**Kick-off: tracked all-terrain robot platform**

Research groups and inspection firms keep asking us for a radio-controlled tracked base that carries their own equipment over rough ground and up house stairs. They want a plain, repairable platform, driven by one person with a hand transmitter. We expect to sell 60 a year.

**What it must do**
- Carry 11.3 kg on a flat top.
- Climb ordinary stairs, 178 mm risers and 280 mm goings, with the payload on.
- Drive at 0.5 m/s or more, and turn on the spot on a landing.
- Run on 24 V, drawing no more than 140 W in continuous driving, for an hour per charge.
- Leave a free space inside of at least 150 x 100 x 80 mm for the customer's electronics.
- Offer a point at the front for a tether line that can hold the loaded machine on a stair.

**Limits**
- No longer than 760 mm, wider than 480 mm or taller than 230 mm.
- At least 45 mm of ground clearance on the flat.
- No more than 25 kg with batteries and transmitter, so that one person can lift it into a car.
- What is mounted inside must stay put through 5 g knocks.
- Used in dry weather on grass, gravel and damp ground. It needn't be waterproof.
- The owner must be able to change batteries and tracks with hand tools.

**Money**
Aim for a build cost of 2,300 dollars, with no more than 10,000 dollars of tooling in all.

**Who makes it**
We are a small robot builder with mills, lathes, a router, printers, saws and a welding bay. Local firms do sheet metal, castings, extrusions, plastic and rubber moulding, plating, grinding and circuit boards. Motors, batteries and radio gear come from catalogues.

# The design

**What the stairs ask**

A 178 mm riser on a 280 mm going is a 32.4 degree slope with noses 332 mm apart. To keep two noses always under the flat run of the track I would need 664 mm between axles, and with 200 mm wheels the machine would be 864 mm long. The limit is 760. I settle for 474 mm, which always spans at least one nose. Over the cleats the tracks stand 200 mm high, so they reach above the riser and the cleats can hook its nose.

The robot weighs 18.2 kg. I plan on 20.9, which leaves room for brakes and stronger motors, so 32.2 kg or 316 N loaded. Holding that on the slope takes 316 x sin 32.4° = 169 N, or 85 N a track. Turning on the spot takes about 0.7 x 316 x 0.474 / 4 = 26 N m; over 349 mm between track centres that is 75 N a track.

The payload's place matters. On the slope, a load at lid height, 184 mm, moves its line of action back by 184 x tan 32.4° = 117 mm. I put it 125 mm behind the front axle, so on the stairs it bears near the middle of the wheelbase, or further back the higher its centre lies.

**Two motors that don't fit end to end**

Each side gets a bought 24 V gearmotor: 136 rpm, 2 N m rated, 6 N m peak, 2.9 A. Two draw 139 W. They are 171 mm long. On one line they need 342 mm plus plates and walls, which makes the machine about 536 mm wide against 480 allowed. Driving both front wheels straight from the gearbox shafts forces that line and hangs the wheel loads on the gearboxes. So I lay the right motor above the left and drive each front wheel by ANSI 25 chain, 15 to 32 teeth, with the pinions clear of the wheels where a spanner reaches. The body can then be 252 mm wide.

At the wheel this gives 2 x 32/15 x 0.97 = 4.1 N m rated and 12.4 N m peak. On the belt's 90.5 mm pitch radius that is 46 N and 137 N. Speed is 136 x 15/32 = 64 rpm, or 0.60 m/s. Chain pull at rated torque is 2 N m / 15.3 mm = 131 N. The stronger motors called for below make it 654 N at peak, against a breaking load of 3.5 kN; whether ANSI 25 lasts is to be worked out with them.

Mounting the first riser is the hard moment. I estimate 11 N m a side empty and 16 to 17 loaded. The driver's 22 V limit leaves at most 0.55 m/s, so gearing down to the 0.5 m/s limit gives only 12.4 x 0.55 / 0.5 = 13.6 N m, and a motor rated stronger at this speed draws more than 140 W at its rating. I keep the gearing; the shortfall calls for motors of the same rating but about 10 N m peak, a fifth over 17 / (32/15 x 0.97) = 8.2 because the 17 is an estimate, with current limit, breakers, fuse and batteries to suit.

**Tracks and wheels**

The tooling money goes where nothing else works well: one press mould for an endless rubber belt with its cleats, and one for a strip of lugs. A spliced belt with bolted cleats needs no mould, but puts a joint in the loaded loop. The same strip, turned over, serves both edges of the belt. It is bonded on, and two screws keep each lug from peeling.

The wheels are routed from HDPE plate in the UHMW grade, because a mould for each disc would use up the tooling budget. A drive wheel is a plain 176 mm core on which the belt runs, plus a disc with twelve cogs outside it. With 200 N in each run and friction of 0.2, the core alone carries about 122 N. The cogs take over at peak, or when the belt is wet or slack. Five 5 mm dowels carry the torque from a turned aluminium hub: 12.4 / (5 x 0.019) = 131 N each, or 218 N at the stronger motors' 10 x 32/15 x 0.97 = 20.7 N m. The idler is a like core between two cones.

Each wheel runs on two sealed 6001 bearings on a fixed 12 mm axle of 42CrMo4 that passes through the body. The worst bending is at the wall's inner face, where a flat for the set screw also ends. I count 400 N of belt pull and the whole 316 N on one wheel at 51.5 mm, the stronger motors' 10 N m / 15.3 mm = 654 N of chain pull at 13 mm, and a skid's side push of 0.7 x 316 = 221 N on the ground, 100 mm below the axle. Together that makes about 48 N m, or 300 MPa, a third of this steel's yield if it is ordered quenched and tempered, as it must be. Each axle block holds the axle on a land only 8 mm long, so the walls can be welded without line reaming, and each end of the rear axle can be set by itself. Slots give it 10 mm to slacken and 15 to tighten, and a jack screw pushes it back.

On a kerb the lower run lifts. A plastic skid stops it after 36.5 mm, with the lugs still 8 mm short of the battery box and the floor there at least 10.5 mm above the kerb.

**Body and batteries**

The cost aim speaks for two 12 V, 7.2 Ah lead batteries, but they would drive the machine for only 0.74 hour. So I take lithium iron phosphate in the same case, 12.8 V and 7 Ah, 1.9 kg for the two. Standing side by side across the body they take 130 of the 220 mm between motors and electronics and leave 90. Leads need about 20 mm at each end, so 50 remain, less than any side of the free space asked. Along one wall they would fit, with all their weight to one side. The room inside the track loops is empty anyway, so each battery goes there, in a box on the side wall, and slides out inward.

The body is 3 mm 5052 aluminium, laser-cut, bent and TIG-welded. Steel of half the thickness would weigh 1.46 times as much and need paint. Floor, nose and tail are one sheet; two side walls locate on its tabs. At 60 a year this needs no tools of its own. The lid's screws go into clinch nuts. Eight more of these sit in the lid itself, four for straps round the payload and four for the customer's electronics below.

**Current and cables**

The dual driver is bolted to the floor as its heat sink and limited to 9 A a channel, about the motors' peak torque, and to 22 V, for the sake of the 140 W. Each motor has a 6 A thermal breaker, each battery a 30 A fuse, and a small board carries the 20 A main fuse and the charging circuit. One switch cuts both drives. Wires run through saddles on the floor, and none crosses a moving joint.

**Building and servicing**

The body is welded first; the nuts in the two end lips go in afterwards, as the outer ones stand next to the seams. Then come the tether bracket, switch, socket and radio receiver, blocks and axles, motors, and each track with both its wheels, slid on as one unit and held by a set collar at each wheel. The driver, board, breakers and batteries follow. A track comes off the same way once the belt is slackened and its chain link opened. A battery needs the lid off, its leads unplugged and two nuts undone.

**Check against the brief**

- Payload 11.3 kg: met by the lid, about 43 MPa of the sheet's 193 MPa yield if a 100 mm strip carries it all. Loose equipment could fall downstairs, so four M3 clinch nuts in the lid take straps. A 5 g knock on the payload pulls with 11.3 x 5 x 9.81 = 554 N, or 139 N a nut.
- Stairs: missed with the payload until the stronger motors are in. It should come off for risers over 150 mm; that lower ones can be climbed with it isn't shown. How high its centre may lie before the machine tips back is to be worked out. Empty, 11 of 12.4 N m leaves little; to be tested.
- Speed: not yet shown. At the 22 V that the driver allows it is under 0.55 m/s, as the windings take their share; to be measured at rated torque.
- Turning on the spot: met, in a circle of about 0.8 m, with 75 N of 137. It is above the 46 N rating, so short-time duty, as are long loaded banks over about 17 degrees, or fewer on soft ground.
- 24 V: met. 140 W: not proven, as the sum passes by 5 W on a guessed driver loss; the draw must be measured before release. On 24 V the motors alone would take 139 W at rated torque and the driver adds its losses, so it holds them to 22 V, or 22 x 5.8 = 128 W. With 5% lost in the driver that makes 128 / 0.95 = 135 W. The 5 W left are all that the receiver and the brakes' coils may take, so these need a reduced current once released; to be tested. One hour: met, 2 x 12.8 x 7 / 140 = 1.3 hours. Lead batteries in that case hold 173 Wh, 1.2 hours on the label, but give about 60% of it at 5.8 A, or 0.74. The lithium ones cost more and need a charger to match. Their protection circuits must pass the motors' peak and accept what the motors return downhill, or the machine loses its drive and its electric braking on a stair; to be checked.
- Free space: met, about 180 x 130 x 100 mm above the motor breakers, with the batteries' pull tabs bent aside. Electronics standing there would be loose, and in the way of the batteries. Four clinch nuts, 160 x 110 mm apart, let them hang from the lid instead and lift out with it, once their leads are unplugged.
- Tether point: met for a steady pull, at most about 115 of 193 MPa in the bracket's foot. A sudden pull doubles that to 230, so the bracket must be thicker to catch a machine that loses its drive.
- Size: met. 674 mm long, 689 with the belt fully tightened; 430 wide over the axle ends; 200 high.
- Clearance: met, 54 mm.
- Mass: met, 18.6 kg with the transmitter, or 21.3 as planned with brakes and stronger motors.
- 5 g knocks: the battery retainers hold at about 24 MPa, also of 193; the rest to be tested.
- Dry weather and damp ground: met by sealed bearings and floor drains, missed by the chains. These run open, where grit and fingers can reach them, and need fixed guards. How a guard clears the lugs, which the right chain passes within 5 mm, and how it goes on behind the wheel are to be worked out. The lid has no gasket.
- Hand tools: met with hex keys, spanners and pliers.
- Cost and tooling: not costed, so both stay open until parts and moulds are quoted. Routed wheels and only two moulds serve them; lithium batteries, stronger motors and brakes add to the cost.

There is no brake and no separate stop button; the driver slows the motors electrically. If power fails or a breaker opens on a stair, only a tether saves whoever stands below. Each motor needs a spring-applied brake that then holds well over its track's 85 N, so that it also stops a descent, and the tail a stop button. The button must wait for the brakes, as cutting the motors alone would let the machine run down a stair. Two things are to be checked: that a motor with its brake still goes in between the top flanges, where motor, shaft and terminals take 206 of 212 mm, and that a sudden stop doesn't tip the loaded machine. The motor breakers reset by themselves and can restart a blocked track while someone frees it; ones reset by hand must replace them.

**Still to be changed**

The stronger motors with their electrics, the hand-reset breakers, the thicker tether bracket, the chain guards, the brakes and the stop button are not yet in the model that follows; all of them hold up its release.

design.py (build123d, millimetres) builds the pieces and their assembly, and ends with product, the parts list, where each made piece names the folder of its shop programs. Part 1 of 3:

FILE: design.py
"""Tracked robot platform. The nose points to -y, the left side is +x, the front axle stands over the origin."""

from math import acos, atan2, cos, degrees, hypot, pi, radians, sin, tan

from build123d import *


# ---------------------------------------------------------------- tracks
WIDTH = 419
WHEELBASE = 474  # ten pitches
BELT_W, BELT_T = 70, 5  # moulded endless with its cleats, on polyester mesh plies that stretch 1% under 1100 N
BELT_HOLE, SCREW_SUNK = 3.6, 1  # the lug screws draw their heads into the rubber
PITCHES = 32  # of 47.4 mm, as the cogs': twelve go round a wheel
CLEAT_L, CLEAT_W, CLEAT_H, CLEAT_DRAFT, CLEAT_R, CLEAT_END_R = 69, 10, 7, 8, 2.5, 6
STRIP_W, STRIP_T = 24.5, 2  # the web that carries a row of lugs
LUG_L, LUG_H, LUG_R = 13, 18, 1.5
LUG_BASE, LUG_SLOPE = 23, 30
LUG_SCREWS = (20.5, 27.5)  # from the middle of the belt
LUG_PILOT, LUG_PILOT_DEPTH = 2.2, 9.5
SKID_L, SKID_SOLE, SKID_H, SKID_NOSE, SKID_R = 224, 176, 28, 4, 15  # under each battery box, between the rows of lugs
SKID_STUDS, SKID_WEB = (-60, 0, 60), 6

# ---------------------------------------------------------------- wheels
DISC_T, CONE_T = 19, 12.7
CORE_R = 88
COGS, COG_R, COG_ROOT_R, COG_ANGLE, COG_TIP_R, COG_FILLET = 12, 78, 63, 60, 1.5, 8
CONE_R, CONE_LAND = 65, 1.5  # at the outer face; the flank falls at 45 degrees
DRIVE_WINDOWS = dict(count=5, spoke=12, inner=24, outer=56, corner=14)
IDLER_WINDOWS = dict(count=3, spoke=20, inner=21, outer=49, corner=7)
RIM_SCREWS, RIM_SCREW_R, COG_SCREW_R = 6, 57, 62
HUB_SCREWS, HUB_SCREW_R, SPROCKET_SCREW_R = 5, 20, 22.5
PIN_D, PIN_L, PIN_R, PIN_SUNK = 5, 40, 19, 9  # dowels that carry the torque from the hub into core and cog disc
PIN_SEAT, PIN_HOLE, PIN_DRILLED = 4.98, 5.1, 11  # pressed into the hub, sliding in the discs
CBORE_D, NUT_CBORE_D, CBORE_DEPTH = 7.5, 11, 5.5  # the wider one takes a socket spanner
DISC_BORE, IDLER_BORE, PILOT_PLAY = 23, 26, 0.05  # the discs are a push fit on their pilots
IDLER_HUB_L, IDLER_RIB_L = 27, 18.6
BEARING_ID, BEARING_OD, BEARING_W = 12, 28, 8  # 6001-2RS
SEAT_D = 27.8  # press fit in UHMW, 0.7% of strain; spacer and collar keep the bearings in
HUB_D, HUB_BORE, HUB_SPIGOT_L, HUB_PILOT_D, HUB_PILOT_L = 54, 19, 23, 33.9, 2.5
HUB_SEAT_D, HUB_MOUTH, HUB_TAPPED, HUB_DRILLED = 27.98, 29, 10, 13  # seat N7
LEAD_IN, EDGE_BREAK = 0.5, 0.3

# ---------------------------------------------------------------- axles
AXLE_L, AXLE_D, AXLE_CHAMFER = 430, 11.98, 1
FLAT_L, FLAT_DEPTH = 10, 0.5
SLEEVE_D, SLEEVE_BORE = 16, 12.2
TUBE_D, TUBE_NOSE = 18.2, 2  # the hub's bore holds the distance tube within 0.4 of the axis until the axle is in
COLLAR_D, COLLAR_L, COLLAR_BORE = 25, 15, 12
SHIM_D, SHIM_T = 18, 1.5  # DIN 988, between the collar and the bearing's inner ring
BLOCK_W, BLOCK_H, BLOCK_T, BLOCK_CORNER = 30, 54, 22, 4
BLOCK_BORE, BLOCK_LAND, BLOCK_RELIEF = 12.3, 8, 14  # the axle can lean 2 degrees on this short land, 8 mm from side to side
BLOCK_SCREW, BLOCK_SET = 18, 5  # screws above and below the axle, set screw from the wall
PLATE_W, PLATE_H, PLATE_T, PLATE_R, AXLE_HOLE = 64, 52, 5, 6, 13.2
TRACK_SLACKEN, TRACK_TIGHTEN = 10, 15
JACK_W, JACK_H, JACK_T, JACK_SCREW = 16, 40, 20, 12
JACK_AXIS, JACK_GAP, JACK_L = 12, 25, 60  # a spanner passes between screw and wall

# ---------------------------------------------------------------- chain drive, ANSI 25, open between hull and wheel
CHAIN_PITCH, BUSH_D, CHAIN_INSIDE, LINK_T, LINK_H = 6.35, 3.3, 3.18, 0.76, 5.8
TOOTH_T, TOOTH_SEAT_R = 2.8, 1.72
PINION_TEETH, SPROCKET_TEETH = 15, 32
SPROCKET_BORE = 34
PINION_HUB_D, PINION_HUB_L = 22, 7
CHAIN_X = 136
CHAIN_LINKS = 62
# The motors don't fit end to end, so the right one lies above the left; both pinions and all mount screws stand clear of the wheels.
MOTOR_AT = {1: (120.4, 88), -1: (112.3, 145)}  # y and z
GEARBOX_D, GEARBOX_L, MOTOR_D, MOTOR_L = 52, 68.5, 54, 102.5
MOTOR_PILOT_D, MOTOR_PILOT_L, MOTOR_PCD, MOTOR_TAPPED, MOTOR_TAB = 22, 2, 40, 10, 15
SHAFT_D, SHAFT_L = 12, 26.5
KEY_W, KEY_L, KEY_SUNK = 4, 8, 2.5  # DIN 6885
MOUNT_T, MOUNT_W, MOUNT_BELOW, MOUNT_ABOVE, MOUNT_BORE = 5, 70, 27, 38, 22.3
MOUNT_SCREWS = ((-27, -10), (27, -10), (0, 29))
CHAIN_SETTING, SHAFT_SLOT = 8, 14
MOTOR_RPM, MOTOR_RATED, MOTOR_PEAK, CHAIN_EFFICIENCY = 136, 2.0, 6.0, 0.97

# ---------------------------------------------------------------- hull
SHEET, BEND_R = 3, 3
HULL_W = 252
FLOOR_Z, CHIN_Z, BROW_Z, DECK_Z = 54, 78, 131, 181
NOSE = 63  # ahead of the front axle; the tail is alike
LIP_Y, FLANGE_W = 10, 20
RELIEF_W, RELIEF_H = 1.5, 8  # bend reliefs, narrow enough to be welded shut with the seam
TAB_L, TAB_Y, TAB_PLAY = 30, 45, 0.2  # tabs on the floor locate the walls for welding
DRAIN_D, DRAIN_X, DRAIN_Y = 4, 112, 28  # in the corners of the floor
LID_W, LID_OVER, LID_R, PAYLOAD_Y = 248, 10, 4, 125
LID_SCREW_X, LID_SCREW_Y, LID_ACROSS, LID_ALONG = 116, 3, 4, 6
BOX_L, BOX_H, BOX_D, BOX_Y, BOX_Z = 184, 75, 80, 251, 114
BRACKET_AT, BRACKET_L, BRACKET_W, BRACKET_H, BRACKET_CORNER = (-91, 37), 39, 30, 31, 11
BRACKET_EYE, BRACKET_EYE_Z, BRACKET_SCREWS = 7, 16, ((18, -13), (18, 13))
AERIALS, AERIAL_D, AERIAL_OUT, AERIAL_BEND, AERIAL_LEAN = ((71, 35), (78, 35)), 2.5, 26, 15, 17
AERIAL_FOOT_D, AERIAL_FOOT_H = 4, 1
AERIAL_IN, AERIAL_HOLE = 8, 2.6
SWITCH_AT, SWITCH_BUSH = (10, 35), 12  # on the tail's brow
SOCKET_AT, SOCKET_BUSH = (70, 38), 8  # on the tail's upright face, where rain doesn't run in
BUSH_PLAY, STANDOFF_D = 0.3, 4.2
CLINCH_D, CLINCH_H, CLINCH_HOLE, CLINCH_SHANK = 6.3, 1.5, 4.2, 0.9  # steel M3 nuts under the rim take the lid's screws
DECK_NUT_AT = ((95, 40), (95, 210), (80, 180), (80, 290))  # the same nuts in the lid: two pairs for straps, two for electronics hung below

# ---------------------------------------------------------------- electrics
BATTERY_L, BATTERY_W, BATTERY_H, BATTERY_POSTS = 151, 65, 94, ((58, 22), (58, -22))
BATTERY_PLAY = 2  # lengthwise, in the wall's window; such cases differ by 1 mm
BLADE_W, BLADE_T, BLADE_L, RECEPTACLE_L = 6.3, 0.8, 8, 18  # 6.3 mm quick-connect
PAD_L, PAD_W, PAD_T, PAD_FITTED = 56, 44, 6, 4  # behind and before each battery; the retainer squeezes both by a third
GUIDE_L, GUIDE_W, GUIDE_RAMP = 66, 20, 18  # the pads beside and above it only guide it, behind a lead-in
END_PAD_T, END_PAD_NOSE, TOP_PAD_T, TOP_PAD_NOSE, TOP_PAD_Y = 14, 9, 4, 1.5, 45
PULL_L, PULL_W, PULL_T, PULL_OUT, PULL_EYE = 125, 32, 0.5, 42, 22
RETAINER_W, RETAINER_FOOT, RETAINER_H, RETAINER_STUDS = 80, 32, 77, ((-22, -25), (-22, 25))
DRIVER_AT, DRIVER_W, DRIVER_L, DRIVER_BASE, DRIVER_PCB_Z, DRIVER_H = (55, 412), 70, 90, 3, 5, 26
DRIVER_HOLES, DRIVER_WAY, DRIVER_WIRE_Z = (60, 80), 7.5, 12
BOARD_AT, BOARD_L, BOARD_W, BOARD_T, BOARD_HOLES, STANDOFF_L = (-48, 405), 100, 64, 1.6, (90, 54), 10
BOARD_R, FUSE_AT, FUSE_PEG, TERMINAL_WAY, TERMINAL_WIRE_Z = 3, (-10, 0), 2.4, 9.52, 7
TERMINALS = {"J1": (-24, -22), "J3": (24, -22), "J2": (14, 22), "J4": (-24, 22)}  # battery, driver, switch, charger
RECEIVER_AT, RECEIVER_L, RECEIVER_W, RECEIVER_H, RECEIVER_BAY, TAPE_T = (45, 26), 47, 26, 15, 4, 1  # inside the nose, above the floor
SERVO_PLUGS, PLUG_H = (-19.5, -15.5), 14
HOLDER_L, HOLDER_W, HOLDER_H, HOLDER_WIRE_Z, HOLDER_EAR, HOLDER_EAR_T = 32, 14, 20, 6, 13, 2  # in-line holder for an ATO blade
BATTERY_FUSE_AT, BREAKER_Y, BREAKER_APART = (350, 116), 257, 22
MOTOR_RUN, SIGNAL_RUN, BATTERY_RUN = (38, (322, 195)), (-10, (322, 195, 50)), ((78, -45), 305)  # x and y of the cable saddles

# ---------------------------------------------------------------- transmitter
RADIO_AT, RADIO_TURN, RADIO_LEAN, RADIO_DEPTH = (298, 5), 50, 4, 42
RADIO_FACE = ((62, 3), (75, 15), (75, 113), (77, 128), (70, 144), (33, 149), (28, 154))
RADIO_WAIST = ((69, 0), (84, 11), (82, 113), (80, 126), (73, 145), (35, 150), (29, 156))
GIMBAL_AT, GIMBAL_R, GIMBAL_WELL, STICK_TILT = (52, 95.5), 28, 23, {-1: 25, 1: 0}
SCREEN_Z, SCREEN_GLASS, BEZEL_W, BEZEL_H = 31.5, (66, 35), 2.5, 2
SCREEN_PANEL = ((55, -23.5), (61, -17.5), (61, 22), (41, 22), (37, 26))
RADIO_KNOBS, RADIO_TOGGLES, RADIO_KEYS = (16, 146), ((44, 137), (64, 133)), ((51.5, 48), (51.5, 37.5))
RADIO_PLATE_T, RADIO_PANEL_T, RADIO_SEAM, RADIO_GROOVE = 0.8, 1.5, 16, 0.6

# ---------------------------------------------------------------- sizes that follow
CLEAR = {3: 3.4, 4: 4.5, 5: 5.5}
SUNK = {3: 6.72, 5: 11.2}  # countersinks for ISO 10642
DRILL_POINT = tan(radians(118 / 2))  # radius over height of its cone
SIDES = (1, -1)  # left, right
AXLES = (0, WHEELBASE)
AXLE_Z = CORE_R + BELT_T + CLEAT_H
TRACK_X = (WIDTH - BELT_W) / 2
PITCH_R = CORE_R + BELT_T / 2
BELT_L = 2 * WHEELBASE + 2 * pi * PITCH_R
COG_FACE, CONE_FACE = DISC_T / 2 + DISC_T, DISC_T / 2 + CONE_T  # from the middle of the wheel
HUB_SPIGOT_D, IDLER_RIB_D = DISC_BORE - PILOT_PLAY, IDLER_BORE - PILOT_PLAY
WHEEL_TURN = {1: 7 * 360 / COGS, -1: 4 * 360 / COGS}  # where a spoke and a cog line up
IDLER_TURN = 15
BEARING_Z = CONE_FACE - BEARING_W  # a bearing's inner face, from the middle of the wheel
SEAT_FLOOR = BEARING_Z - DISC_T / 2
WALL_OUT, WALL_IN = HULL_W / 2, HULL_W / 2 - SHEET
MID_Y, FLOOR_IN = WHEELBASE / 2, FLOOR_Z + SHEET
HUB_T = TRACK_X - DISC_T / 2 - CHAIN_X - TOOTH_T / 2
HUB_SEAT_Z = HUB_T + DISC_T / 2 - BEARING_Z
HUB_MOUTH_Z = HUB_SEAT_Z - BEARING_W - 2 * LEAD_IN
SPACER_L = TRACK_X - BEARING_Z - BEARING_W - WALL_OUT - PLATE_T
COLLAR_X = TRACK_X + BEARING_Z + BEARING_W + SHIM_T
COLLAR_SET = COLLAR_L / 2
FLAT_R = AXLE_D / 2 - FLAT_DEPTH
FLATS_X = (WALL_IN - BLOCK_SET, COLLAR_X + COLLAR_SET)
JACK_Y = WHEELBASE - BLOCK_W / 2 - JACK_GAP - JACK_W / 2
MOTOR_X = WALL_IN - MOUNT_T
SKID_X = TRACK_X - WALL_OUT  # from the wall
BATTERY_X = WALL_OUT + BOX_D - SHEET - PAD_FITTED - BATTERY_H  # the face with the terminals
BATTERY_Z = BOX_Z - BOX_H / 2 + SHEET + BATTERY_W / 2
RETAINER_X = BATTERY_X - PAD_FITTED
BOARD_Z = FLOOR_Z + STANDOFF_L
NOSE_BROW = Plane((0, -NOSE, BROW_Z), x_dir=(1, 0, 0), z_dir=(0, -1, 1))
TAIL_BROW = Plane((0, WHEELBASE + NOSE, BROW_Z), x_dir=(-1, 0, 0), z_dir=(0, 1, 1))
NOSE_INSIDE = Plane((0, SHEET - NOSE, CHIN_Z), x_dir=(-1, 0, 0), z_dir=(0, 1, 0))
TAIL_FACE = Plane((0, WHEELBASE + NOSE, CHIN_Z), x_dir=(-1, 0, 0), z_dir=(0, 1, 0))
TABS_Y = (TAB_Y, WHEELBASE - TAB_Y)
DRAINS = [(side * DRAIN_X, y) for side in SIDES for y in (-DRAIN_Y, WHEELBASE + DRAIN_Y)]
LID_ROWS = [(WHEELBASE + 2 * LID_SCREW_Y) * k / (LID_ALONG - 1) - LID_SCREW_Y for k in range(LID_ALONG)]
LID_END_SCREWS = [(LID_SCREW_X * (2 * k / (LID_ACROSS - 1) - 1), y) for y in (LID_ROWS[0], LID_ROWS[-1]) for k in range(LID_ACROSS)]
LID_SIDE_Y = LID_ROWS[1:-1]
LID_SCREWS = LID_END_SCREWS + [(side * LID_SCREW_X, y) for side in SIDES for y in LID_SIDE_Y]
DECK_NUTS = [(side * x, y) for side in SIDES for x, y in DECK_NUT_AT]
BRACKET_HOLES = [(BRACKET_AT[0] + x, BRACKET_AT[1] + y) for x, y in BRACKET_SCREWS]
BATTERY_STUDS = [(side * (RETAINER_X + x), BOX_Y + y) for side in SIDES for x, y in RETAINER_STUDS]
DRIVER_STUDS = [(DRIVER_AT[0] + i * DRIVER_HOLES[0] / 2, DRIVER_AT[1] + j * DRIVER_HOLES[1] / 2) for i in SIDES for j in SIDES]
BREAKER_STUDS = [(MOTOR_RUN[0] - side * (BREAKER_APART / 2 + HOLDER_EAR), BREAKER_Y) for side in SIDES]
FUSE_STUD = (BATTERY_FUSE_AT[0] + HOLDER_EAR, BATTERY_FUSE_AT[1])
STANDOFFS = [(BOARD_AT[0] + i * BOARD_HOLES[0] / 2, BOARD_AT[1] + j * BOARD_HOLES[1] / 2) for i in SIDES for j in SIDES]
UP = (Align.CENTER, Align.CENTER, Align.MIN)
DOWN = (Align.CENTER, Align.CENTER, Align.MAX)


def polar(r, angle):
    return r * cos(radians(angle)), r * sin(radians(angle))


def ring(r, count, start=0):
    return [polar(r, start + 360 * k / count) for k in range(count)]


def both_sides(points):
    """A closed outline from its right half."""
    return [*points, *((-x, y) for x, y in reversed(points))]


def pitch_radius(teeth):
    return CHAIN_PITCH / 2 / sin(pi / teeth)


# ================================================================ hull
def hull_outline():
    """The hull from the side, in y and z: a 45 degree chin and brow at each end."""
    chin, brow, half = CHIN_Z - FLOOR_Z, DECK_Z - BROW_Z, MID_Y + NOSE
    with BuildSketch() as outline:
        with Locations((MID_Y, 0)):
            Polygon(*both_sides([(half - chin, FLOOR_Z), (half, CHIN_Z), (half, BROW_Z), (half - brow, DECK_Z)]), align=None)
        fillet(outline.vertices(), BEND_R + SHEET)
    return outline.sketch


def make_hull_belly():
    """Floor, nose and tail in one sheet, ending in the two lips that carry the lid."""
    outline = hull_outline()
    with BuildPart() as belly:
        with BuildSketch(Plane.YZ):
            add(outline)
            offset(amount=-SHEET, mode=Mode.SUBTRACT)
            with Locations((MID_Y, DECK_Z)):
                Rectangle(WHEELBASE - 2 * LIP_Y, 4 * SHEET, mode=Mode.SUBTRACT)
        extrude(amount=WALL_IN, both=True)
        with Locations(*[(0, y, FLOOR_Z) for y in TABS_Y]):
            Box(HULL_W, TAB_L, SHEET, align=UP)
        holes = [
            (Plane.XY.offset(FLOOR_IN), DRAINS, DRAIN_D),
            (Plane.XY.offset(DECK_Z), LID_END_SCREWS, CLINCH_HOLE),
            (Plane.XY.offset(FLOOR_IN), BATTERY_STUDS, 4),
            (Plane.XY.offset(FLOOR_IN), DRIVER_STUDS + BREAKER_STUDS, 3),
            (Plane.XY.offset(FLOOR_IN), STANDOFFS, STANDOFF_D),
            (NOSE_BROW, BRACKET_HOLES, CLEAR[3]),
            (NOSE_BROW, AERIALS, AERIAL_HOLE),
            (TAIL_BROW, [SWITCH_AT], SWITCH_BUSH + BUSH_PLAY),
            (TAIL_FACE, [SOCKET_AT], SOCKET_BUSH + BUSH_PLAY),
        ]
        for face, places, d in holes:
            with BuildSketch(face):
                with Locations(*places):
                    Circle(d / 2)
            extrude(amount=-SHEET, mode=Mode.SUBTRACT)
    return belly.part


def side_wall(side):
    """The flat part of a side wall, in y and z, with its battery window and setting slots."""
    outline = hull_outline()
    with BuildSketch() as wall:
        add(outline)
        with Locations((MID_Y, DECK_Z)):
            Rectangle(WHEELBASE - 2 * LIP_Y, 2 * RELIEF_H, mode=Mode.SUBTRACT)
        with Locations(*[(y, FLOOR_Z) for y in TABS_Y]):
            Rectangle(TAB_L + TAB_PLAY, 2 * SHEET, mode=Mode.SUBTRACT)
        with Locations((BOX_Y, BOX_Z)):
            RectangleRounded(BATTERY_L + BATTERY_PLAY, BOX_H - 2 * SHEET, 1.5, mode=Mode.SUBTRACT)
        for dz, d in ((0, AXLE_HOLE), (BLOCK_SCREW, CLEAR[5]), (-BLOCK_SCREW, CLEAR[5])):
            with Locations((0, AXLE_Z + dz)):
                Circle(d / 2, mode=Mode.SUBTRACT)
            with Locations((WHEELBASE + (TRACK_TIGHTEN - TRACK_SLACKEN) / 2, AXLE_Z + dz)):
                SlotCenterToCenter(TRACK_TIGHTEN + TRACK_SLACKEN, d, mode=Mode.SUBTRACT)
        with Locations((JACK_Y, AXLE_Z + JACK_SCREW), (JACK_Y, AXLE_Z - JACK_SCREW)):
            Circle(CLEAR[5] / 2, mode=Mode.SUBTRACT)
        with Locations(MOTOR_AT[side]):
            SlotCenterToCenter(CHAIN_SETTING, SHAFT_SLOT, mode=Mode.SUBTRACT)
            with Locations(*[(y, side * z) for y, z in MOUNT_SCREWS]):  # the right motor plate hangs upside down
                SlotCenterToCenter(CHAIN_SETTING, CLEAR[5], mode=Mode.SUBTRACT)
    return wall.sketch


def bent_angle(width, height):
    """The section of a sheet bent at right angles: its outer corner at the origin, its legs along +x and +y."""
    with BuildSketch() as section:
        Polygon((0, 0), (width, 0), (width, SHEET), (SHEET, SHEET), (SHEET, height), (0, height), align=None)
        fillet(section.vertices().sort_by_distance((SHEET, SHEET))[0], BEND_R)
        fillet(section.vertices().sort_by_distance((0, 0))[0], BEND_R + SHEET)
    return section.sketch


def hull_side(side):
    """A side wall with its top flange, its outer face at x = 0; the right one is mirrored."""
    wall, flange = side_wall(side), bent_angle(FLANGE_W, RELIEF_H)
    with BuildPart() as plate:
        with BuildSketch(Plane.YZ):
            add(wall)
        extrude(amount=-SHEET)
        with BuildSketch(Plane((0, MID_Y, DECK_Z), x_dir=(-1, 0, 0), z_dir=(0, -1, 0))):
            add(flange)
        extrude(amount=MID_Y - LIP_Y - RELIEF_W, both=True)
        with Locations(*[(LID_SCREW_X - WALL_OUT, y, DECK_Z) for y in LID_SIDE_Y]):
            Hole(CLINCH_HOLE / 2, SHEET)
        with Locations(Plane.YZ * Pos(*FUSE_STUD)):
            Hole(3 / 2, SHEET)
        if side < 0:
            mirror(about=Plane.YZ, mode=Mode.REPLACE)
    return plate.part


def make_left_side():
    return hull_side(1)


def make_right_side():
    return hull_side(-1)


def box_section(depth, height, radius):
    with BuildSketch() as section:
        Rectangle(depth, height, align=(Align.MIN, Align.CENTER))
        fillet(section.vertices().group_by(Axis.X)[-1], radius)
    return section.sketch


def make_battery_box():
    """Top, outer face and bottom of a battery box; its open side lies at x = 0."""
    outside, inside = box_section(BOX_D, BOX_H, BEND_R + SHEET), box_section(BOX_D - SHEET, BOX_H - 2 * SHEET, BEND_R)
    with BuildPart() as box:
        with BuildSketch(Plane.XZ):
            add(outside)
            add(inside, mode=Mode.SUBTRACT)
        extrude(amount=BOX_L / 2, both=True)
        with Locations(*[(SKID_X, y, SHEET - BOX_H / 2) for y in SKID_STUDS]):
            Hole(4 / 2, SHEET)
    return box.part


def skid_outline():
    with BuildSketch() as outline:
        Polygon(*both_sides([(SKID_SOLE / 2, -SKID_H), (SKID_L / 2, -SKID_NOSE), (SKID_L / 2, 0)]), align=None)
        fillet(outline.vertices().group_by(Axis.Y)[0], SKID_R)
    return outline.sketch


def make_track_skid():
    """On a kerb or a stair's nose the belt slides along its sole, with the lugs 8 mm short of the box, which it touches at y = 0."""
    with BuildPart() as skid:
        extrude(skid_outline(), DISC_T, dir=(0, 0, 1))
        with Locations(*[Plane.XZ * Pos(x, DISC_T / 2, SKID_H) for x in SKID_STUDS]):
            CounterBoreHole(CLEAR[4] / 2, NUT_CBORE_D / 2, SKID_H - SKID_WEB)
    return skid.part


def make_box_end():
    with BuildPart() as end:
        extrude(box_section(BOX_D - SHEET - 0.2, BOX_H - 2 * SHEET - 0.4, BEND_R), SHEET)  # 0.2 of fit-up gap for the weld
    return end.part


def lid_outline():
    with BuildSketch() as outline:
        with Locations((0, MID_Y)):
            RectangleRounded(LID_W, WHEELBASE + 2 * LID_OVER, LID_R)
        with Locations(*LID_SCREWS):
            Circle(4 / 2, mode=Mode.SUBTRACT)  # wide for M3: the rim is welded
        with Locations(*DECK_NUTS):
            Circle(CLINCH_HOLE / 2, mode=Mode.SUBTRACT)
    return outline.sketch


def make_lid():
    with BuildPart() as lid:
        extrude(lid_outline(), SHEET, dir=(0, 0, 1))
        chamfer([edge for face in lid.faces().filter_by(Axis.Z) for edge in face.outer_wire().edges()], EDGE_BREAK)
    return lid.part


def make_nose_bracket():
    """An angle with an eye for a tether line."""
    section = bent_angle(BRACKET_W, BRACKET_H)
    with BuildPart() as bracket:
        with BuildSketch(Plane.XZ):
            add(section)
        extrude(amount=BRACKET_L / 2, both=True)
        chamfer(bracket.edges().filter_by(Axis.X).group_by(Axis.Z)[-1], BRACKET_CORNER)
        with BuildSketch(Plane.YZ):
            with Locations((0, BRACKET_EYE_Z)):
                Circle(BRACKET_EYE / 2)
        extrude(amount=SHEET, mode=Mode.SUBTRACT)
        with Locations(*[(x, y, SHEET) for x, y in BRACKET_SCREWS]):
            CounterSinkHole(CLEAR[3] / 2, SUNK[3] / 2, counter_sink_angle=90)
    return bracket.part


def make_battery_retainer():
    section = bent_angle(RETAINER_FOOT, RETAINER_H)
    with BuildPart() as retainer:
        with BuildSketch(Plane((0, 0, 0), x_dir=(-1, 0, 0), z_dir=(0, 1, 0))):
            add(section)
        extrude(amount=RETAINER_W / 2, both=True)
        fillet(retainer.edges().filter_by(Axis.X).group_by(Axis.Z)[-1], LID_R)
        fillet(retainer.edges().filter_by(Axis.Z).group_by(Axis.X)[0], LID_R)
        with Locations(*[(x, y, SHEET) for x, y in RETAINER_STUDS]):
            Hole(CLEAR[4] / 2)
    return retainer.part


def make_battery_pad():
    with BuildPart() as pad:
        with BuildSketch():
            RectangleRounded(PAD_L, PAD_W, 3)
        extrude(amount=PAD_T)
    return pad.part


def guide_pad(thickness, nose):
    """Its back lies on y = 0; the battery comes from -x and meets the ramp."""
    half = GUIDE_L / 2
    with BuildPart() as pad:
        with BuildSketch():
            Polygon((-half, 0), (half, 0), (half, thickness), (GUIDE_RAMP - half, thickness), (-half, nose), align=None)
        extrude(amount=GUIDE_W)
    return pad.part


def make_end_pad():
    return guide_pad(END_PAD_T, END_PAD_NOSE)


def make_top_pad():
    return guide_pad(TOP_PAD_T, TOP_PAD_NOSE)


def make_pull_tab():
    """Stuck on a battery, whose face lies at x = 0; a finger draws it out by the eye."""
    with BuildPart() as tab:
        with BuildSketch():
            with Locations((PULL_L / 2 - PULL_OUT, 0)):
                SlotOverall(PULL_L, PULL_W)
            with Locations((PULL_W / 2 - PULL_OUT, 0)):
                Circle(PULL_EYE / 2, mode=Mode.SUBTRACT)
        extrude(amount=PULL_T)
    return tab.part


# ================================================================ axles
def make_axle():
    """A fixed axle along z, with a flat on +x under each of its four set screws."""
    with BuildPart() as axle:
        Cylinder(AXLE_D / 2, AXLE_L)
        chamfer(axle.edges().filter_by(GeomType.CIRCLE), AXLE_CHAMFER)
        with Locations(*[(FLAT_R, 0, side * x) for side in SIDES for x in FLATS_X]):
            Box(2 * FLAT_DEPTH, AXLE_D, FLAT_L, align=(Align.MIN, Align.CENTER, Align.CENTER), mode=Mode.SUBTRACT)
    return axle.part


def make_axle_block():
    """Carries the axle on a short land next to the wall, which it touches at z = 0; its set screw comes from +x."""
    with BuildPart() as block:
        Box(BLOCK_W, BLOCK_H, BLOCK_T, align=UP)
        chamfer(block.edges().filter_by(Axis.Z), BLOCK_CORNER)
        with BuildSketch(Plane.XZ):
            seat, relief = BLOCK_BORE / 2, BLOCK_RELIEF / 2
            Polygon((0, 0), (seat + LEAD_IN, 0), (seat, LEAD_IN), (seat, BLOCK_LAND), (relief, BLOCK_LAND + (relief - seat) / DRILL_POINT),
                    (relief, BLOCK_T - LEAD_IN), (relief + LEAD_IN, BLOCK_T), (0, BLOCK_T), align=None)
        revolve(mode=Mode.SUBTRACT)
        with Locations((0, BLOCK_SCREW), (0, -BLOCK_SCREW)):
            Hole(CLEAR[5] / 2)
        with BuildSketch(Plane.YZ):
            with Locations((0, BLOCK_SET)):
                Circle(5 / 2)  # M5
        extrude(amount=BLOCK_W / 2, mode=Mode.SUBTRACT)
    return block.part


def make_axle_plate():
    """Nut for the axle block's screws, and cover of the slots."""
    with BuildPart() as plate:
        with BuildSketch():
            RectangleRounded(PLATE_W, PLATE_H, PLATE_R)
            Circle(AXLE_HOLE / 2, mode=Mode.SUBTRACT)
        extrude(amount=PLATE_T)
        with Locations((0, BLOCK_SCREW), (0, -BLOCK_SCREW)):
            Hole(5 / 2)  # M5
    return plate.part


def make_jack_block():
    with BuildPart() as block:
        Box(JACK_W, JACK_H, JACK_T, align=UP)
        with Locations((0, JACK_SCREW), (0, -JACK_SCREW)):
            Hole(5 / 2)  # M5
        with Locations(Plane.YZ * Pos(0, JACK_AXIS)):
            Hole(6 / 2)  # M6
    return block.part


def make_axle_spacer():
    with BuildPart() as spacer:
        Cylinder(SLEEVE_D / 2, SPACER_L, align=UP)
        Hole(SLEEVE_BORE / 2)
        chamfer(spacer.edges().filter_by(GeomType.CIRCLE), EDGE_BREAK)
    return spacer.part


def ribbed_sleeve(d, length, rib_d, rib_l, bore):
    with BuildPart() as sleeve:
        Cylinder(d / 2, length)
        Cylinder(rib_d / 2, rib_l)
        Hole(bore / 2)
        rims = sleeve.edges().filter_by(GeomType.CIRCLE)
        chamfer(rims.filter_by(lambda e: e.radius > rib_d / 2 - 0.01 or abs(e.arc_center.Z) > length / 2 - 0.01), LEAD_IN)
    return sleeve.part


DISTANCE_TUBE = dict(d=SLEEVE_D, length=2 * BEARING_Z, rib_d=TUBE_D, rib_l=2 * (BEARING_Z - TUBE_NOSE), bore=SLEEVE_BORE)
IDLER_HUB = dict(d=HUB_SPIGOT_D, length=IDLER_HUB_L, rib_d=IDLER_RIB_D, rib_l=IDLER_RIB_L, bore=HUB_BORE)


def make_distance_tube():
    """Its noses touch the bearings' inner rings only."""
    return ribbed_sleeve(**DISTANCE_TUBE)


def make_idler_hub():
    """The core sits on its rib and a cone on each end: it centres the three and carries the belt's pull from one to the others."""
    return ribbed_sleeve(**IDLER_HUB)


# ================================================================ wheels
def windows(count, spoke, inner, outer, corner):
    """The openings between the spokes; one spoke lies along +x."""
    with BuildSketch() as openings:
        Circle(outer)
        Circle(inner, mode=Mode.SUBTRACT)
        with PolarLocations(outer / 2, count):
            Rectangle(outer + 2, spoke, mode=Mode.SUBTRACT)
        fillet(openings.vertices(), corner)
    return openings.sketch


RIM_HOLES, HUB_HOLES = ring(RIM_SCREW_R, RIM_SCREWS), ring(HUB_SCREW_R, HUB_SCREWS)
COG_HOLES = ring(COG_SCREW_R, RIM_SCREWS, 360 / COGS)  # in the root of every second cog
DRIVE_HOLES = COG_HOLES + HUB_HOLES
PIN_HOLES, SPROCKET_HOLES = (ring(r, HUB_SCREWS, 180 / HUB_SCREWS) for r in (PIN_R, SPROCKET_SCREW_R))


def wheel_core(pattern, bore, holes, pins=()):
    openings = windows(**pattern)
    with BuildPart() as core:
        with BuildSketch():
            Circle(CORE_R)
            Circle(bore / 2, mode=Mode.SUBTRACT)
            add(openings, mode=Mode.SUBTRACT)
        extrude(amount=DISC_T)
        with Locations(*holes):
            Hole(CLEAR[4] / 2)
        if pins:
            with Locations(*pins):
                Hole(PIN_HOLE / 2)
    return core.part


def make_drive_core():
    return wheel_core(DRIVE_WINDOWS, DISC_BORE, DRIVE_HOLES, PIN_HOLES)


def make_idler_core():
    return wheel_core(IDLER_WINDOWS, IDLER_BORE, RIM_HOLES)


def outer_disc(blank, thickness, pattern, holes, counterbore, pins=()):
    """Windows, bearing seat and counterbores in a disc that lies on the core at z = 0."""
    openings = windows(**pattern)
    with BuildPart() as disc:
        add(blank)
        with Locations((0, 0, thickness)):
            CounterBoreHole(DISC_BORE / 2, SEAT_D / 2, thickness - SEAT_FLOOR)
            CounterSinkHole(DISC_BORE / 2, SEAT_D / 2 + LEAD_IN, counter_sink_angle=90)
            with Locations(*holes):
                CounterBoreHole(CLEAR[4] / 2, counterbore / 2, CBORE_DEPTH)
        if pins:
            with Locations(*pins):
                Hole(PIN_HOLE / 2)
        extrude(openings, thickness, dir=(0, 0, 1), mode=Mode.SUBTRACT)
    return disc.part


def cog_outline():
    """Pointed cogs with scalloped gaps, one on +x. They have the lugs' pitch and reach 10 mm between them, so the six on the wheel all bear."""
    half = radians(COG_ANGLE / 2)
    point = COG_R - COG_TIP_R + COG_TIP_R / sin(half)
    foot = COG_ROOT_R - COG_FILLET
    with BuildSketch() as cogs:
        Circle(COG_ROOT_R)
        with PolarLocations(0, COGS):
            Polygon((foot, -(point - foot) * tan(half)), (point, 0), (foot, (point - foot) * tan(half)), align=None)
        fillet([v for v in cogs.vertices() if hypot(v.X, v.Y) < COG_R], COG_FILLET)
        fillet([v for v in cogs.vertices() if hypot(v.X, v.Y) > COG_R], COG_TIP_R)
    return cogs.sketch


def make_cog_disc():
    outline = cog_outline()
    with BuildPart() as blank:
        extrude(outline, DISC_T, dir=(0, 0, 1))
    return outer_disc(blank.part, DISC_T, DRIVE_WINDOWS, DRIVE_HOLES, CBORE_D, PIN_HOLES)


def make_idler_cone():
    with BuildPart() as blank:
        Cylinder(CONE_R + CONE_T - CONE_LAND, CONE_T, align=UP)
        chamfer(blank.edges().sort_by(Axis.Z)[-1], CONE_T - CONE_LAND)
    return outer_disc(blank.part, CONE_T, IDLER_WINDOWS, RIM_HOLES, NUT_CBORE_D)


def make_sprocket_hub():
    """Holds the inner bearing. The sprocket sits on its pilot at z = 0; its spigot centres core and cog disc, and five dowels drive them."""
    with BuildPart() as hub:
        Cylinder(HUB_D / 2, HUB_T, align=UP)
        Cylinder(HUB_PILOT_D / 2, HUB_PILOT_L, align=DOWN)
        with Locations((0, 0, HUB_T)):
            Cylinder(HUB_SPIGOT_D / 2, HUB_SPIGOT_L, align=UP)
        rims = hub.edges().filter_by(GeomType.CIRCLE)
        chamfer([*rims.sort_by(SortBy.RADIUS)[-2:], rims.sort_by(Axis.Z)[0], rims.sort_by(Axis.Z)[-1]], LEAD_IN)
        with BuildSketch(Plane.XZ):
            Polygon((0, -HUB_PILOT_L), (HUB_MOUTH / 2, -HUB_PILOT_L), (HUB_MOUTH / 2, HUB_MOUTH_Z), (HUB_SEAT_D / 2, HUB_MOUTH_Z + LEAD_IN),
                    (HUB_SEAT_D / 2, HUB_SEAT_Z), (0, HUB_SEAT_Z), align=None)
        revolve(mode=Mode.SUBTRACT)
        Hole(HUB_BORE / 2)
        for face, holes in ((Plane.XY.offset(HUB_T), HUB_HOLES), (-Plane.XY, SPROCKET_HOLES)):
            with Locations(*[Pos(x, y) * face.location for x, y in holes]):
                Cylinder(4 / 2, HUB_TAPPED, align=DOWN, mode=Mode.SUBTRACT)  # M4
                Cylinder(3.3 / 2, HUB_DRILLED, align=DOWN, mode=Mode.SUBTRACT)
        with Locations(*[(x, y, HUB_T) for x, y in PIN_HOLES]):
            Hole(PIN_SEAT / 2, PIN_DRILLED)
    return hub.part


# ================================================================ tracks
def station(pitches):
    """A place on the belt's inner face, so many pitches from the cleat that points straight ahead: x across the belt, z outward."""
    half_turn = pi * PITCH_R
    run = (pitches * BELT_L / PITCHES + half_turn / 2) % BELT_L  # from under the front axle, over the nose
    rear, run = divmod(run, half_turn + WHEELBASE)
    straight = max(run - half_turn, 0)
    angle = degrees(min(run, half_turn) / PITCH_R) + 180 * rear
    return Pos(0, WHEELBASE - straight if rear else straight, 0) * Rot(180 - angle, 0, 0) * Pos(0, 0, CORE_R)


CLEAT_STATIONS = [station(k) for k in range(PITCHES)]
LUG_STATIONS = [station(k + 0.5) for k in range(PITCHES)]
BELT_SCREWS = [side * x for side in SIDES for x in LUG_SCREWS]


def track_loop(inner, outer):
    """A band round both axles, in y and z."""
    with BuildSketch() as loop:
        with Locations((MID_Y, 0)):
            SlotCenterToCenter(WHEELBASE, 2 * outer)
            SlotCenterToCenter(WHEELBASE, 2 * inner, mode=Mode.SUBTRACT)
    return loop.sketch


def cleat():
    """It stands on z = 0, with its root sunk into the belt."""
    with BuildPart() as bar:
        with BuildSketch():
            Rectangle(CLEAT_L, CLEAT_W)
        extrude(amount=CLEAT_H, taper=CLEAT_DRAFT)
        fillet(bar.edges().filter_by(Axis.Y).group_by(Axis.Z)[-1], CLEAT_END_R)
        fillet(bar.edges().filter_by(Axis.X).group_by(Axis.Z)[-1], CLEAT_R)
        extrude(bar.faces().sort_by(Axis.Z)[0], BELT_T / 2)
    return bar.part


def moulded_belt():
    loop, bar = track_loop(CORE_R, CORE_R + BELT_T), cleat()
    with BuildPart() as belt:
        with BuildSketch(Plane.YZ):
            add(loop)
        extrude(amount=BELT_W / 2, both=True)
        with Locations(*[place * Pos(0, 0, BELT_T) for place in CLEAT_STATIONS]):
            add(bar)
    return belt.part


def make_track_belt():
    moulding = moulded_belt()
    with BuildPart() as belt:
        add(moulding)
        with Locations(*[place * Pos(x, 0, BELT_T / 2) for place in LUG_STATIONS for x in BELT_SCREWS]):
            Cylinder(BELT_HOLE / 2, 2 * BELT_T, mode=Mode.SUBTRACT)
    return belt.part


def lug():
    """Hangs under its web, its square end flush with the belt's edge at +x, its sloped end guiding on the wheels."""
    edge, root, tip = BELT_W / 2, -STRIP_T / 2, -STRIP_T - LUG_H
    with BuildPart() as block:
        with BuildSketch(Plane.XZ):
            Polygon((edge, root), (edge - LUG_BASE, root), (edge - LUG_BASE + (root - tip) * tan(radians(LUG_SLOPE)), tip), (edge, tip), align=None)
        extrude(amount=LUG_L / 2, both=True)
        fillet(block.edges().filter_by(Axis.X).group_by(Axis.Z)[0], LUG_R)
    return block.part


def moulded_strip():
    """A row of lugs on an endless web, along the belt's edge at +x. The web sets their pitch and spreads each one's load."""
    loop, block = track_loop(CORE_R - STRIP_T, CORE_R), lug()
    with BuildPart() as strip:
        with BuildSketch(Plane.YZ.offset(BELT_W / 2)):
            add(loop)
        extrude(amount=-STRIP_W)
        with Locations(*LUG_STATIONS):
            add(block)
    return strip.part


def make_lug_strip():
    """Turned over, it fits the belt's other edge."""
    moulding = moulded_strip()
    with BuildPart() as strip:
        add(moulding)
        with Locations(*[place * Pos(x, 0, 0) for place in LUG_STATIONS for x in LUG_SCREWS]):
            Hole(LUG_PILOT / 2, LUG_PILOT_DEPTH)
    return strip.part


def make_power_board():
    with BuildPart() as board:
        with BuildSketch():
            RectangleRounded(BOARD_L, BOARD_W, BOARD_R)
            with GridLocations(*BOARD_HOLES, 2, 2):
                Circle(3.2 / 2, mode=Mode.SUBTRACT)
            with Locations(FUSE_AT):
                Circle(FUSE_PEG / 2, mode=Mode.SUBTRACT)
        extrude(amount=BOARD_T)
    return board.part


# ================================================================ bought: fasteners and bearings
def screw(d, length, head_d, head_h, crown, key):
    """A screw with a hexagon socket; crown rounds the head's edge."""
    with BuildPart() as part:
        Cylinder(head_d / 2, head_h, align=UP)
        fillet(part.edges().sort_by(Axis.Z)[-1], crown)
        Cylinder(d / 2, length, align=DOWN)
        chamfer(part.edges().sort_by(Axis.Z)[0], 0.12 * d)
        with BuildSketch(Plane.XY.offset(head_h)):
            RegularPolygon(key / 2, 6, major_radius=False)
        extrude(amount=-0.55 * head_h, mode=Mode.SUBTRACT)
    return part.part


def make_cap_screw(d, length):  # ISO 4762
    head, key = {3: (5.5, 2.5), 4: (7, 3), 5: (8.5, 4)}[d]
    return screw(d, length, head, d, 0.1 * d, key)


def make_button_screw(d, length):  # ISO 7380
    return screw(d, length, 1.9 * d, 0.55 * d, 0.5 * d, {3: 2, 4: 2.5}[d])


def make_countersunk_screw(d, length):  # ISO 10642
    with BuildPart() as part:
        Cylinder(d / 2, length, align=DOWN)
        chamfer(part.edges().sort_by(Axis.Z)[0], 0.1 * d)
        Cone(d / 2, 1.12 * d, 0.62 * d, align=DOWN)
        with BuildSketch():
            RegularPolygon({3: 2, 5: 3}[d] / 2, 6, major_radius=False)
        extrude(amount=-0.4 * d, mode=Mode.SUBTRACT)
    return part.part


def make_hex_bolt(d, length, flats, head_h):  # ISO 4017
    with BuildPart() as part:
        with BuildSketch():
            RegularPolygon(flats / 2, 6, major_radius=False)
        extrude(amount=head_h)
        Cylinder(d / 2, length, align=DOWN)
        chamfer(part.edges().sort_by(Axis.Z)[0], 0.1 * d)
    return part.part


def make_set_screw(d, length):  # ISO 4026
    with BuildPart() as part:
        Cylinder(d / 2, length, align=DOWN)
        chamfer(part.edges().sort_by(Axis.Z)[0], 0.12 * d)
        with BuildSketch():
            RegularPolygon(d / 4, 6, major_radius=False)
        extrude(amount=-d / 2, mode=Mode.SUBTRACT)
    return part.part


def make_lug_screw():  # pan-head tapping screw 2.9 x 13
    with BuildPart() as part:
        with BuildSketch(Plane.XZ):
            Polygon((0, -13), (0.3, -13), (1.45, -10.7), (1.45, 0), (2.75, 0), (2.75, 1.3), (1.8, 2.4), (1.2, 2.4), (0, 0.8), align=None)
        revolve()
    return part.part


def make_nut(d, flats, height, insert=0):
    with BuildPart() as part:
        with BuildSketch():
            RegularPolygon(flats / 2, 6, major_radius=False)
        extrude(amount=height)
        if insert:
            Cylinder(0.47 * flats, height + insert, align=UP)
        Hole(d / 2)
    return part.part


def make_round(d, length, bore=0):
    """Washers, studs, standoffs and bearing rings."""
    with BuildPart() as part:
        Cylinder(d / 2, length, align=UP)
        if bore:
            Hole(bore / 2)
    return part.part


def make_dowel(d, length):  # ISO 2338
    with BuildPart() as part:
        Cylinder(d / 2, length, align=UP)
        chamfer(part.edges().filter_by(GeomType.CIRCLE), 0.1 * d)
    return part.part


def make_clinch_nut():
    with BuildPart() as part:
        Cylinder(CLINCH_D / 2, CLINCH_H, align=UP)
        Cylinder(CLINCH_HOLE / 2, CLINCH_SHANK, align=DOWN)
        Hole(3 / 2)
    return part.part


def make_collar():
    """A set collar; its screw comes from +x."""
    with BuildPart() as collar:
        Cylinder(COLLAR_D / 2, COLLAR_L, align=UP)
        Hole(COLLAR_BORE / 2)
        chamfer(collar.edges().filter_by(GeomType.CIRCLE), LEAD_IN)
        with BuildSketch(Plane.YZ):
            with Locations((0, COLLAR_SET)):
                Circle(5 / 2)  # M5
        extrude(amount=COLLAR_D, mode=Mode.SUBTRACT)
    return collar.part


def make_bearing_outer_ring():
    with BuildPart() as part:
        Cylinder(BEARING_OD / 2, BEARING_W, align=UP)
        chamfer(part.edges().filter_by(GeomType.CIRCLE), 0.3)
        Hole(17.3 / 2)
        with Locations((0, 0, 0), (0, 0, BEARING_W)):
            Cylinder(24 / 2, 0.6, mode=Mode.SUBTRACT)  # the seals lie below the faces
    return part.part


# ================================================================ bought: drive
MOTOR_HOLES = ring(MOTOR_PCD / 2, 4, 45)
KEY_Z = CHAIN_X - TOOTH_T / 2 - MOTOR_X  # where the pinion begins, from the gearbox's face
KEY_AT = (SHAFT_D / 2 - KEY_SUNK, 0, KEY_Z + 0.5)


def motor_plate_outline():
    with BuildSketch() as outline:
        Polygon(*both_sides([(MOUNT_W / 2, -MOUNT_BELOW), (MOUNT_W / 2, 14), (11, MOUNT_ABOVE)]), align=None)
        fillet(outline.vertices(), 5)
        Circle(MOUNT_BORE / 2, mode=Mode.SUBTRACT)
    return outline.sketch


def make_motor_plate():
    """The gearbox lies against z = 0, the hull's wall against the countersunk face."""
    with BuildPart() as plate:
        extrude(motor_plate_outline(), MOUNT_T)
        with Locations((0, 0, MOUNT_T)):
            with Locations(*MOTOR_HOLES):
                CounterSinkHole(CLEAR[5] / 2, SUNK[5] / 2, counter_sink_angle=90)
            with Locations(*MOUNT_SCREWS):
                Hole(5 / 2)  # M5
    return plate.part


def make_gearmotor():
    """Gearbox and motor, the mounting face at z = 0."""
    back = -GEARBOX_L - MOTOR_L
    with BuildPart() as case:
        Cylinder(GEARBOX_D / 2, GEARBOX_L, align=DOWN)
        with Locations((0, 0, -GEARBOX_L)):
            Cylinder(MOTOR_D / 2, MOTOR_L, align=DOWN)
        chamfer(case.edges().filter_by(GeomType.CIRCLE).filter_by(lambda e: e.center().Z < -GEARBOX_L - 1 or e.center().Z > -1), 1)
        for z, d in ((-16, GEARBOX_D), (-56, GEARBOX_D), (back + 12, MOTOR_D)):  # seams of flange, ring gear and brush cap
            with BuildSketch(Plane.XY.offset(z)):
                Circle(d / 2 + 1)
                Circle(d / 2 - 0.5, mode=Mode.SUBTRACT)
            extrude(amount=0.8, mode=Mode.SUBTRACT)
        with Locations((0, 0, back + 22)):
            with PolarLocations(MOTOR_D / 2, 4):
                Box(6, 16, 7, mode=Mode.SUBTRACT)  # vents
        Cylinder(MOTOR_PILOT_D / 2, MOTOR_PILOT_L, align=UP)
        with Locations((0, 0, back)):
            Cylinder(9, 4, align=DOWN)
            with Locations((MOTOR_TAB, 0), (-MOTOR_TAB, 0)):
                Box(BLADE_T, BLADE_W, BLADE_L, align=DOWN)
        with Locations(*MOTOR_HOLES):
            Hole(5 / 2, MOTOR_TAPPED)
        Hole(SHAFT_D / 2 + 0.03, 18)
    return case.part


def make_gearmotor_shaft():
    with BuildPart() as shaft:
        Cylinder(SHAFT_D / 2, SHAFT_L, align=UP)
        chamfer(shaft.edges().sort_by(Axis.Z)[-1], LEAD_IN)
        Cylinder(SHAFT_D / 2, 17.9, align=DOWN)
        with Locations(KEY_AT):
            Box(KEY_W, KEY_W, KEY_L, align=(Align.MIN, Align.CENTER, Align.MIN), mode=Mode.SUBTRACT)
    return shaft.part


def make_key():
    with BuildPart() as key:
        Box(KEY_W, KEY_W, KEY_L, align=(Align.MIN, Align.CENTER, Align.MIN))
    return key.part


def sprocket_outline(teeth):
    """ANSI 25 teeth with a bush's seat on +x; each flank is an arc about the next seat."""
    step, r, flank = 360 / teeth, pitch_radius(teeth), CHAIN_PITCH - TOOTH_SEAT_R
    tip = CHAIN_PITCH * (0.6 + 1 / tan(pi / teeth)) / 2
    half_land = degrees(acos((r**2 + tip**2 - flank**2) / (2 * r * tip))) - step / 2
    with BuildSketch() as outline:
        with BuildLine():
            for k in range(teeth):
                before, seat, after = (Vector(polar(r, (k + i) * step)) for i in (-1, 0, 1))
                enters, leaves = (seat + (other - seat).normalized() * TOOTH_SEAT_R for other in (before, after))
                tips = [polar(tip, k * step + a) for a in (half_land - step / 2, step / 2 - half_land, step / 2 + half_land)]
                RadiusArc(tips[0], enters, -flank)
                ThreePointArc(enters, polar(r - TOOTH_SEAT_R, k * step), leaves)
                RadiusArc(leaves, tips[1], -flank)
                RadiusArc(tips[1], tips[2], -tip)
        make_face()
    return outline.sketch


def make_wheel_sprocket():
    with BuildPart() as sprocket:
        extrude(sprocket_outline(SPROCKET_TEETH), TOOTH_T, dir=(0, 0, 1))
        Hole(SPROCKET_BORE / 2)
        with Locations(*SPROCKET_HOLES):
            Hole(CLEAR[4] / 2)
    return sprocket.part


PINION_SET_Z = TOOTH_T + PINION_HUB_L / 2

def make_pinion():
    """Finished bore with a keyway on +x and a set screw square to it."""
    with BuildPart() as pinion:
        extrude(sprocket_outline(PINION_TEETH), TOOTH_T, dir=(0, 0, 1))
        Cylinder(PINION_HUB_D / 2, TOOTH_T + PINION_HUB_L, align=UP)
        Hole(SHAFT_D / 2 + 0.01)
        Box(7.8, KEY_W + 0.02, 4 * KEY_L, align=(Align.MIN, Align.CENTER, Align.CENTER), mode=Mode.SUBTRACT)
        with BuildSketch(Plane.XZ):
            with Locations((0, PINION_SET_Z)):
                Circle(4 / 2)
        extrude(amount=-PINION_HUB_D, mode=Mode.SUBTRACT)
    return pinion.part


def chain_run(side):
    """The chain's pins in y and z about the front axle, and the angle of a pin on the pinion."""
    big, small = pitch_radius(SPROCKET_TEETH), pitch_radius(PINION_TEETH)
    motor = Vector(MOTOR_AT[side]) - Vector(0, AXLE_Z)
    toward, wrap = degrees(atan2(motor.Y, motor.X)), degrees(acos((big - small) / motor.length))
    big_step, small_step = 360 / SPROCKET_TEETH, 360 / PINION_TEETH
    on_big, on_small = round((360 - 2 * wrap) / big_step), round(2 * wrap / small_step)
    on_small += (CHAIN_LINKS - on_big - on_small) % 2
    free = (CHAIN_LINKS - on_big - on_small) // 2
    big_from, small_from = toward + 180 - on_big * big_step / 2, toward - on_small * small_step / 2
    seated = (180 - WHEEL_TURN[side] - big_from + big_step / 2) % big_step - big_step / 2  # run on until the pins lie in the sprocket's seats
    big_from, small_from = big_from + seated, small_from + seated * small_step / big_step
    round_big = [Vector(polar(big, big_from + k * big_step)) for k in range(on_big + 1)]
    round_small = [motor + Vector(polar(small, small_from + k * small_step)) for k in range(on_small + 1)]
    span = lambda a, b: [a + (b - a) * k / free for k in range(1, free)]
    return round_big + span(round_big[-1], round_small[0]) + round_small + span(round_small[-1], round_big[0]), small_from


def make_chain(side):
    pins = chain_run(side)[0]
    links = list(zip(pins, pins[1:] + pins[:1]))
    with BuildPart() as chain:
        for layer in (0, 1):  # inner links, then outer links
            for way in SIDES:
                with BuildSketch(Plane.YZ.offset(way * (CHAIN_INSIDE / 2 + layer * LINK_T))):
                    for a, b in links[layer::2]:
                        SlotCenterPoint((a + b) / 2, b, LINK_H - 0.7 * layer)
                extrude(amount=way * LINK_T)
        with BuildSketch(Plane.YZ):
            with Locations(*pins):
                Circle(BUSH_D / 2)
        extrude(amount=CHAIN_INSIDE / 2, both=True)
    return chain.part


# ================================================================ bought: electrics
def make_battery():
    """Its terminals stand on z = 0, its case lies below."""
    with BuildPart() as battery:
        with BuildSketch():
            RectangleRounded(BATTERY_L, BATTERY_W, 3)
        extrude(amount=-BATTERY_H)
        with BuildSketch(Plane.XY.offset(-12)):  # seam of the cover
            Rectangle(BATTERY_L + 2, BATTERY_W + 2)
            RectangleRounded(BATTERY_L - 1, BATTERY_W - 1, 2.5, mode=Mode.SUBTRACT)
        extrude(amount=-1, mode=Mode.SUBTRACT)
        with Locations(*BATTERY_POSTS):
            Box(BLADE_T, BLADE_W, BLADE_L, align=UP)
    return battery.part


def make_receptacle():
    with BuildPart() as part:
        with BuildSketch():
            RectangleRounded(4.5, 9, 1)
        extrude(amount=RECEPTACLE_L - 8)
        Cylinder(4.4 / 2, RECEPTACLE_L, align=UP)
        Box(BLADE_T, BLADE_W, BLADE_L, align=UP, mode=Mode.SUBTRACT)
    return part.part


def make_driver_base():
    with BuildPart() as base:
        with BuildSketch():
            RectangleRounded(DRIVER_W, DRIVER_L, 3)
            with GridLocations(*DRIVER_HOLES, 2, 2):
                Circle(CLEAR[3] / 2, mode=Mode.SUBTRACT)
        extrude(amount=DRIVER_BASE)
        Box(DRIVER_W - 6, 44, DRIVER_PCB_Z, align=UP)
    return base.part


def make_driver_board():
    """The board with its capacitors and controller."""
    with BuildPart() as board:
        with BuildSketch():
            Rectangle(DRIVER_W, DRIVER_L)
            with GridLocations(DRIVER_W, DRIVER_L, 2, 2):
                RectangleRounded(23, 23, 3, mode=Mode.SUBTRACT)
        extrude(amount=BOARD_T)
        with Locations((0, -24, BOARD_T)):
            with GridLocations(12, 0, 4, 1):
                Cylinder(5, 16, align=UP)
        with Locations((0, 27, BOARD_T)):
            Box(10, 10, 1.5, align=UP)
    return board.part


def make_driver_heat_sink():
    height = DRIVER_H - DRIVER_PCB_Z - BOARD_T
    with BuildPart() as sink:
        Box(DRIVER_W - 6, 34, height, align=UP)
        with Locations((0, 0, 4)):
            with GridLocations(6.2, 0, 10, 1):
                Box(4.2, 34, height, align=UP, mode=Mode.SUBTRACT)
    return sink.part


def make_driver_terminals(way, depth, height):
    """Six screw terminals, their mouths on y = 0."""
    with BuildPart() as strip:
        Box(6 * way, depth, height, align=(Align.CENTER, Align.MIN, Align.MIN))
        with Locations((0, depth / 2, height)):
            with GridLocations(way, 0, 6, 1):
                Hole(0.35 * way, 2)
        with Locations((0, 0, DRIVER_WIRE_Z - DRIVER_PCB_Z - BOARD_T)):
            with GridLocations(way, 0, 6, 1):
                Box(0.6 * way, 4, 0.6 * way, mode=Mode.SUBTRACT)
    return strip.part


def make_receiver():
    with BuildPart() as case:
        Box(RECEIVER_L, RECEIVER_W, RECEIVER_H, align=UP)
        chamfer(case.edges().filter_by(Axis.Z), 1.5)
        with Locations((-RECEIVER_L / 2, 0, RECEIVER_BAY)):
            Box(28, RECEIVER_W - 8, RECEIVER_H, align=UP, mode=Mode.SUBTRACT)
        with Locations(*[(x, 0, RECEIVER_BAY) for x in SERVO_PLUGS]):
            with GridLocations(0, 2.54, 1, 3):
                Box(0.64, 0.64, 6, align=UP)
    return case.part


def make_receiver_tape():
    with BuildPart() as tape:
        Box(RECEIVER_L - 7, RECEIVER_W - 4, TAPE_T, align=UP)
    return tape.part


def make_aerial():
    """Its foot lies on the sheet at z = 0; from there it bends upward."""
    with BuildPart() as aerial:
        Cylinder(AERIAL_D / 2, AERIAL_IN, align=DOWN)
        revolve(aerial.faces().sort_by(Axis.Z)[-1], Axis((0, AERIAL_BEND, 0), (-1, 0, 0)), AERIAL_LEAN)
        extrude(aerial.faces().filter_by(GeomType.PLANE).sort_by(Axis.Z)[-1], AERIAL_OUT)
        Cylinder(AERIAL_FOOT_D / 2, AERIAL_FOOT_H, align=UP)
    return aerial.part


def make_servo_plug():
    with BuildPart() as plug:
        Box(2.6, 7.8, PLUG_H, align=UP)
        chamfer(plug.edges().filter_by(Axis.Z).group_by(Axis.X)[0], 0.6)  # its key
        with GridLocations(0, 2.54, 1, 3):
            Box(0.64, 0.64, 7, align=UP, mode=Mode.SUBTRACT)
    return plug.part


def make_blade_holder():
    """A capped in-line holder; its leads leave along x, its ear lies toward +y."""
    with BuildPart() as holder:
        Box(HOLDER_L, HOLDER_W, 2 * HOLDER_WIRE_Z, align=UP)
        Box(HOLDER_L - 6, HOLDER_W - 2, HOLDER_H, align=UP)
        fillet(holder.edges().filter_by(Axis.Z), 2)
        with BuildSketch():
            SlotCenterPoint((0, 0.75 * HOLDER_EAR), (0, HOLDER_EAR), 11)
            with Locations((0, HOLDER_EAR)):
                Circle(CLEAR[3] / 2, mode=Mode.SUBTRACT)
        extrude(amount=HOLDER_EAR_T)
    return holder.part


def make_saddle():
    with BuildPart() as saddle:
        Box(26, 14, 1.5, align=UP)
        Box(18, 6, 8.5, align=UP)
        fillet(saddle.edges().filter_by(Axis.Y).group_by(Axis.Z)[-1], 2)
        with Locations((0, 0, 1.5)):
            Box(15, 6, 5.5, align=UP, mode=Mode.SUBTRACT)
    return saddle.part


SWITCH_BODY, SWITCH_BLADES = 18, (-9, 9)


def make_main_switch():
    """A toggle switch; its shoulder bears on the inside of the sheet at z = 0."""
    with BuildPart() as switch:
        Box(28, 16, SWITCH_BODY, align=DOWN)
        Cylinder(SWITCH_BUSH / 2, 11, align=UP)
        with Locations(Pos(0, 0, 9) * Rot(0, 8, 0)):
            Cone(1.8, 2.8, 19, align=UP)
        with Locations(*[(x, 0, -SWITCH_BODY) for x in SWITCH_BLADES]):
            Box(BLADE_T, BLADE_W, BLADE_L, align=DOWN)
    return switch.part
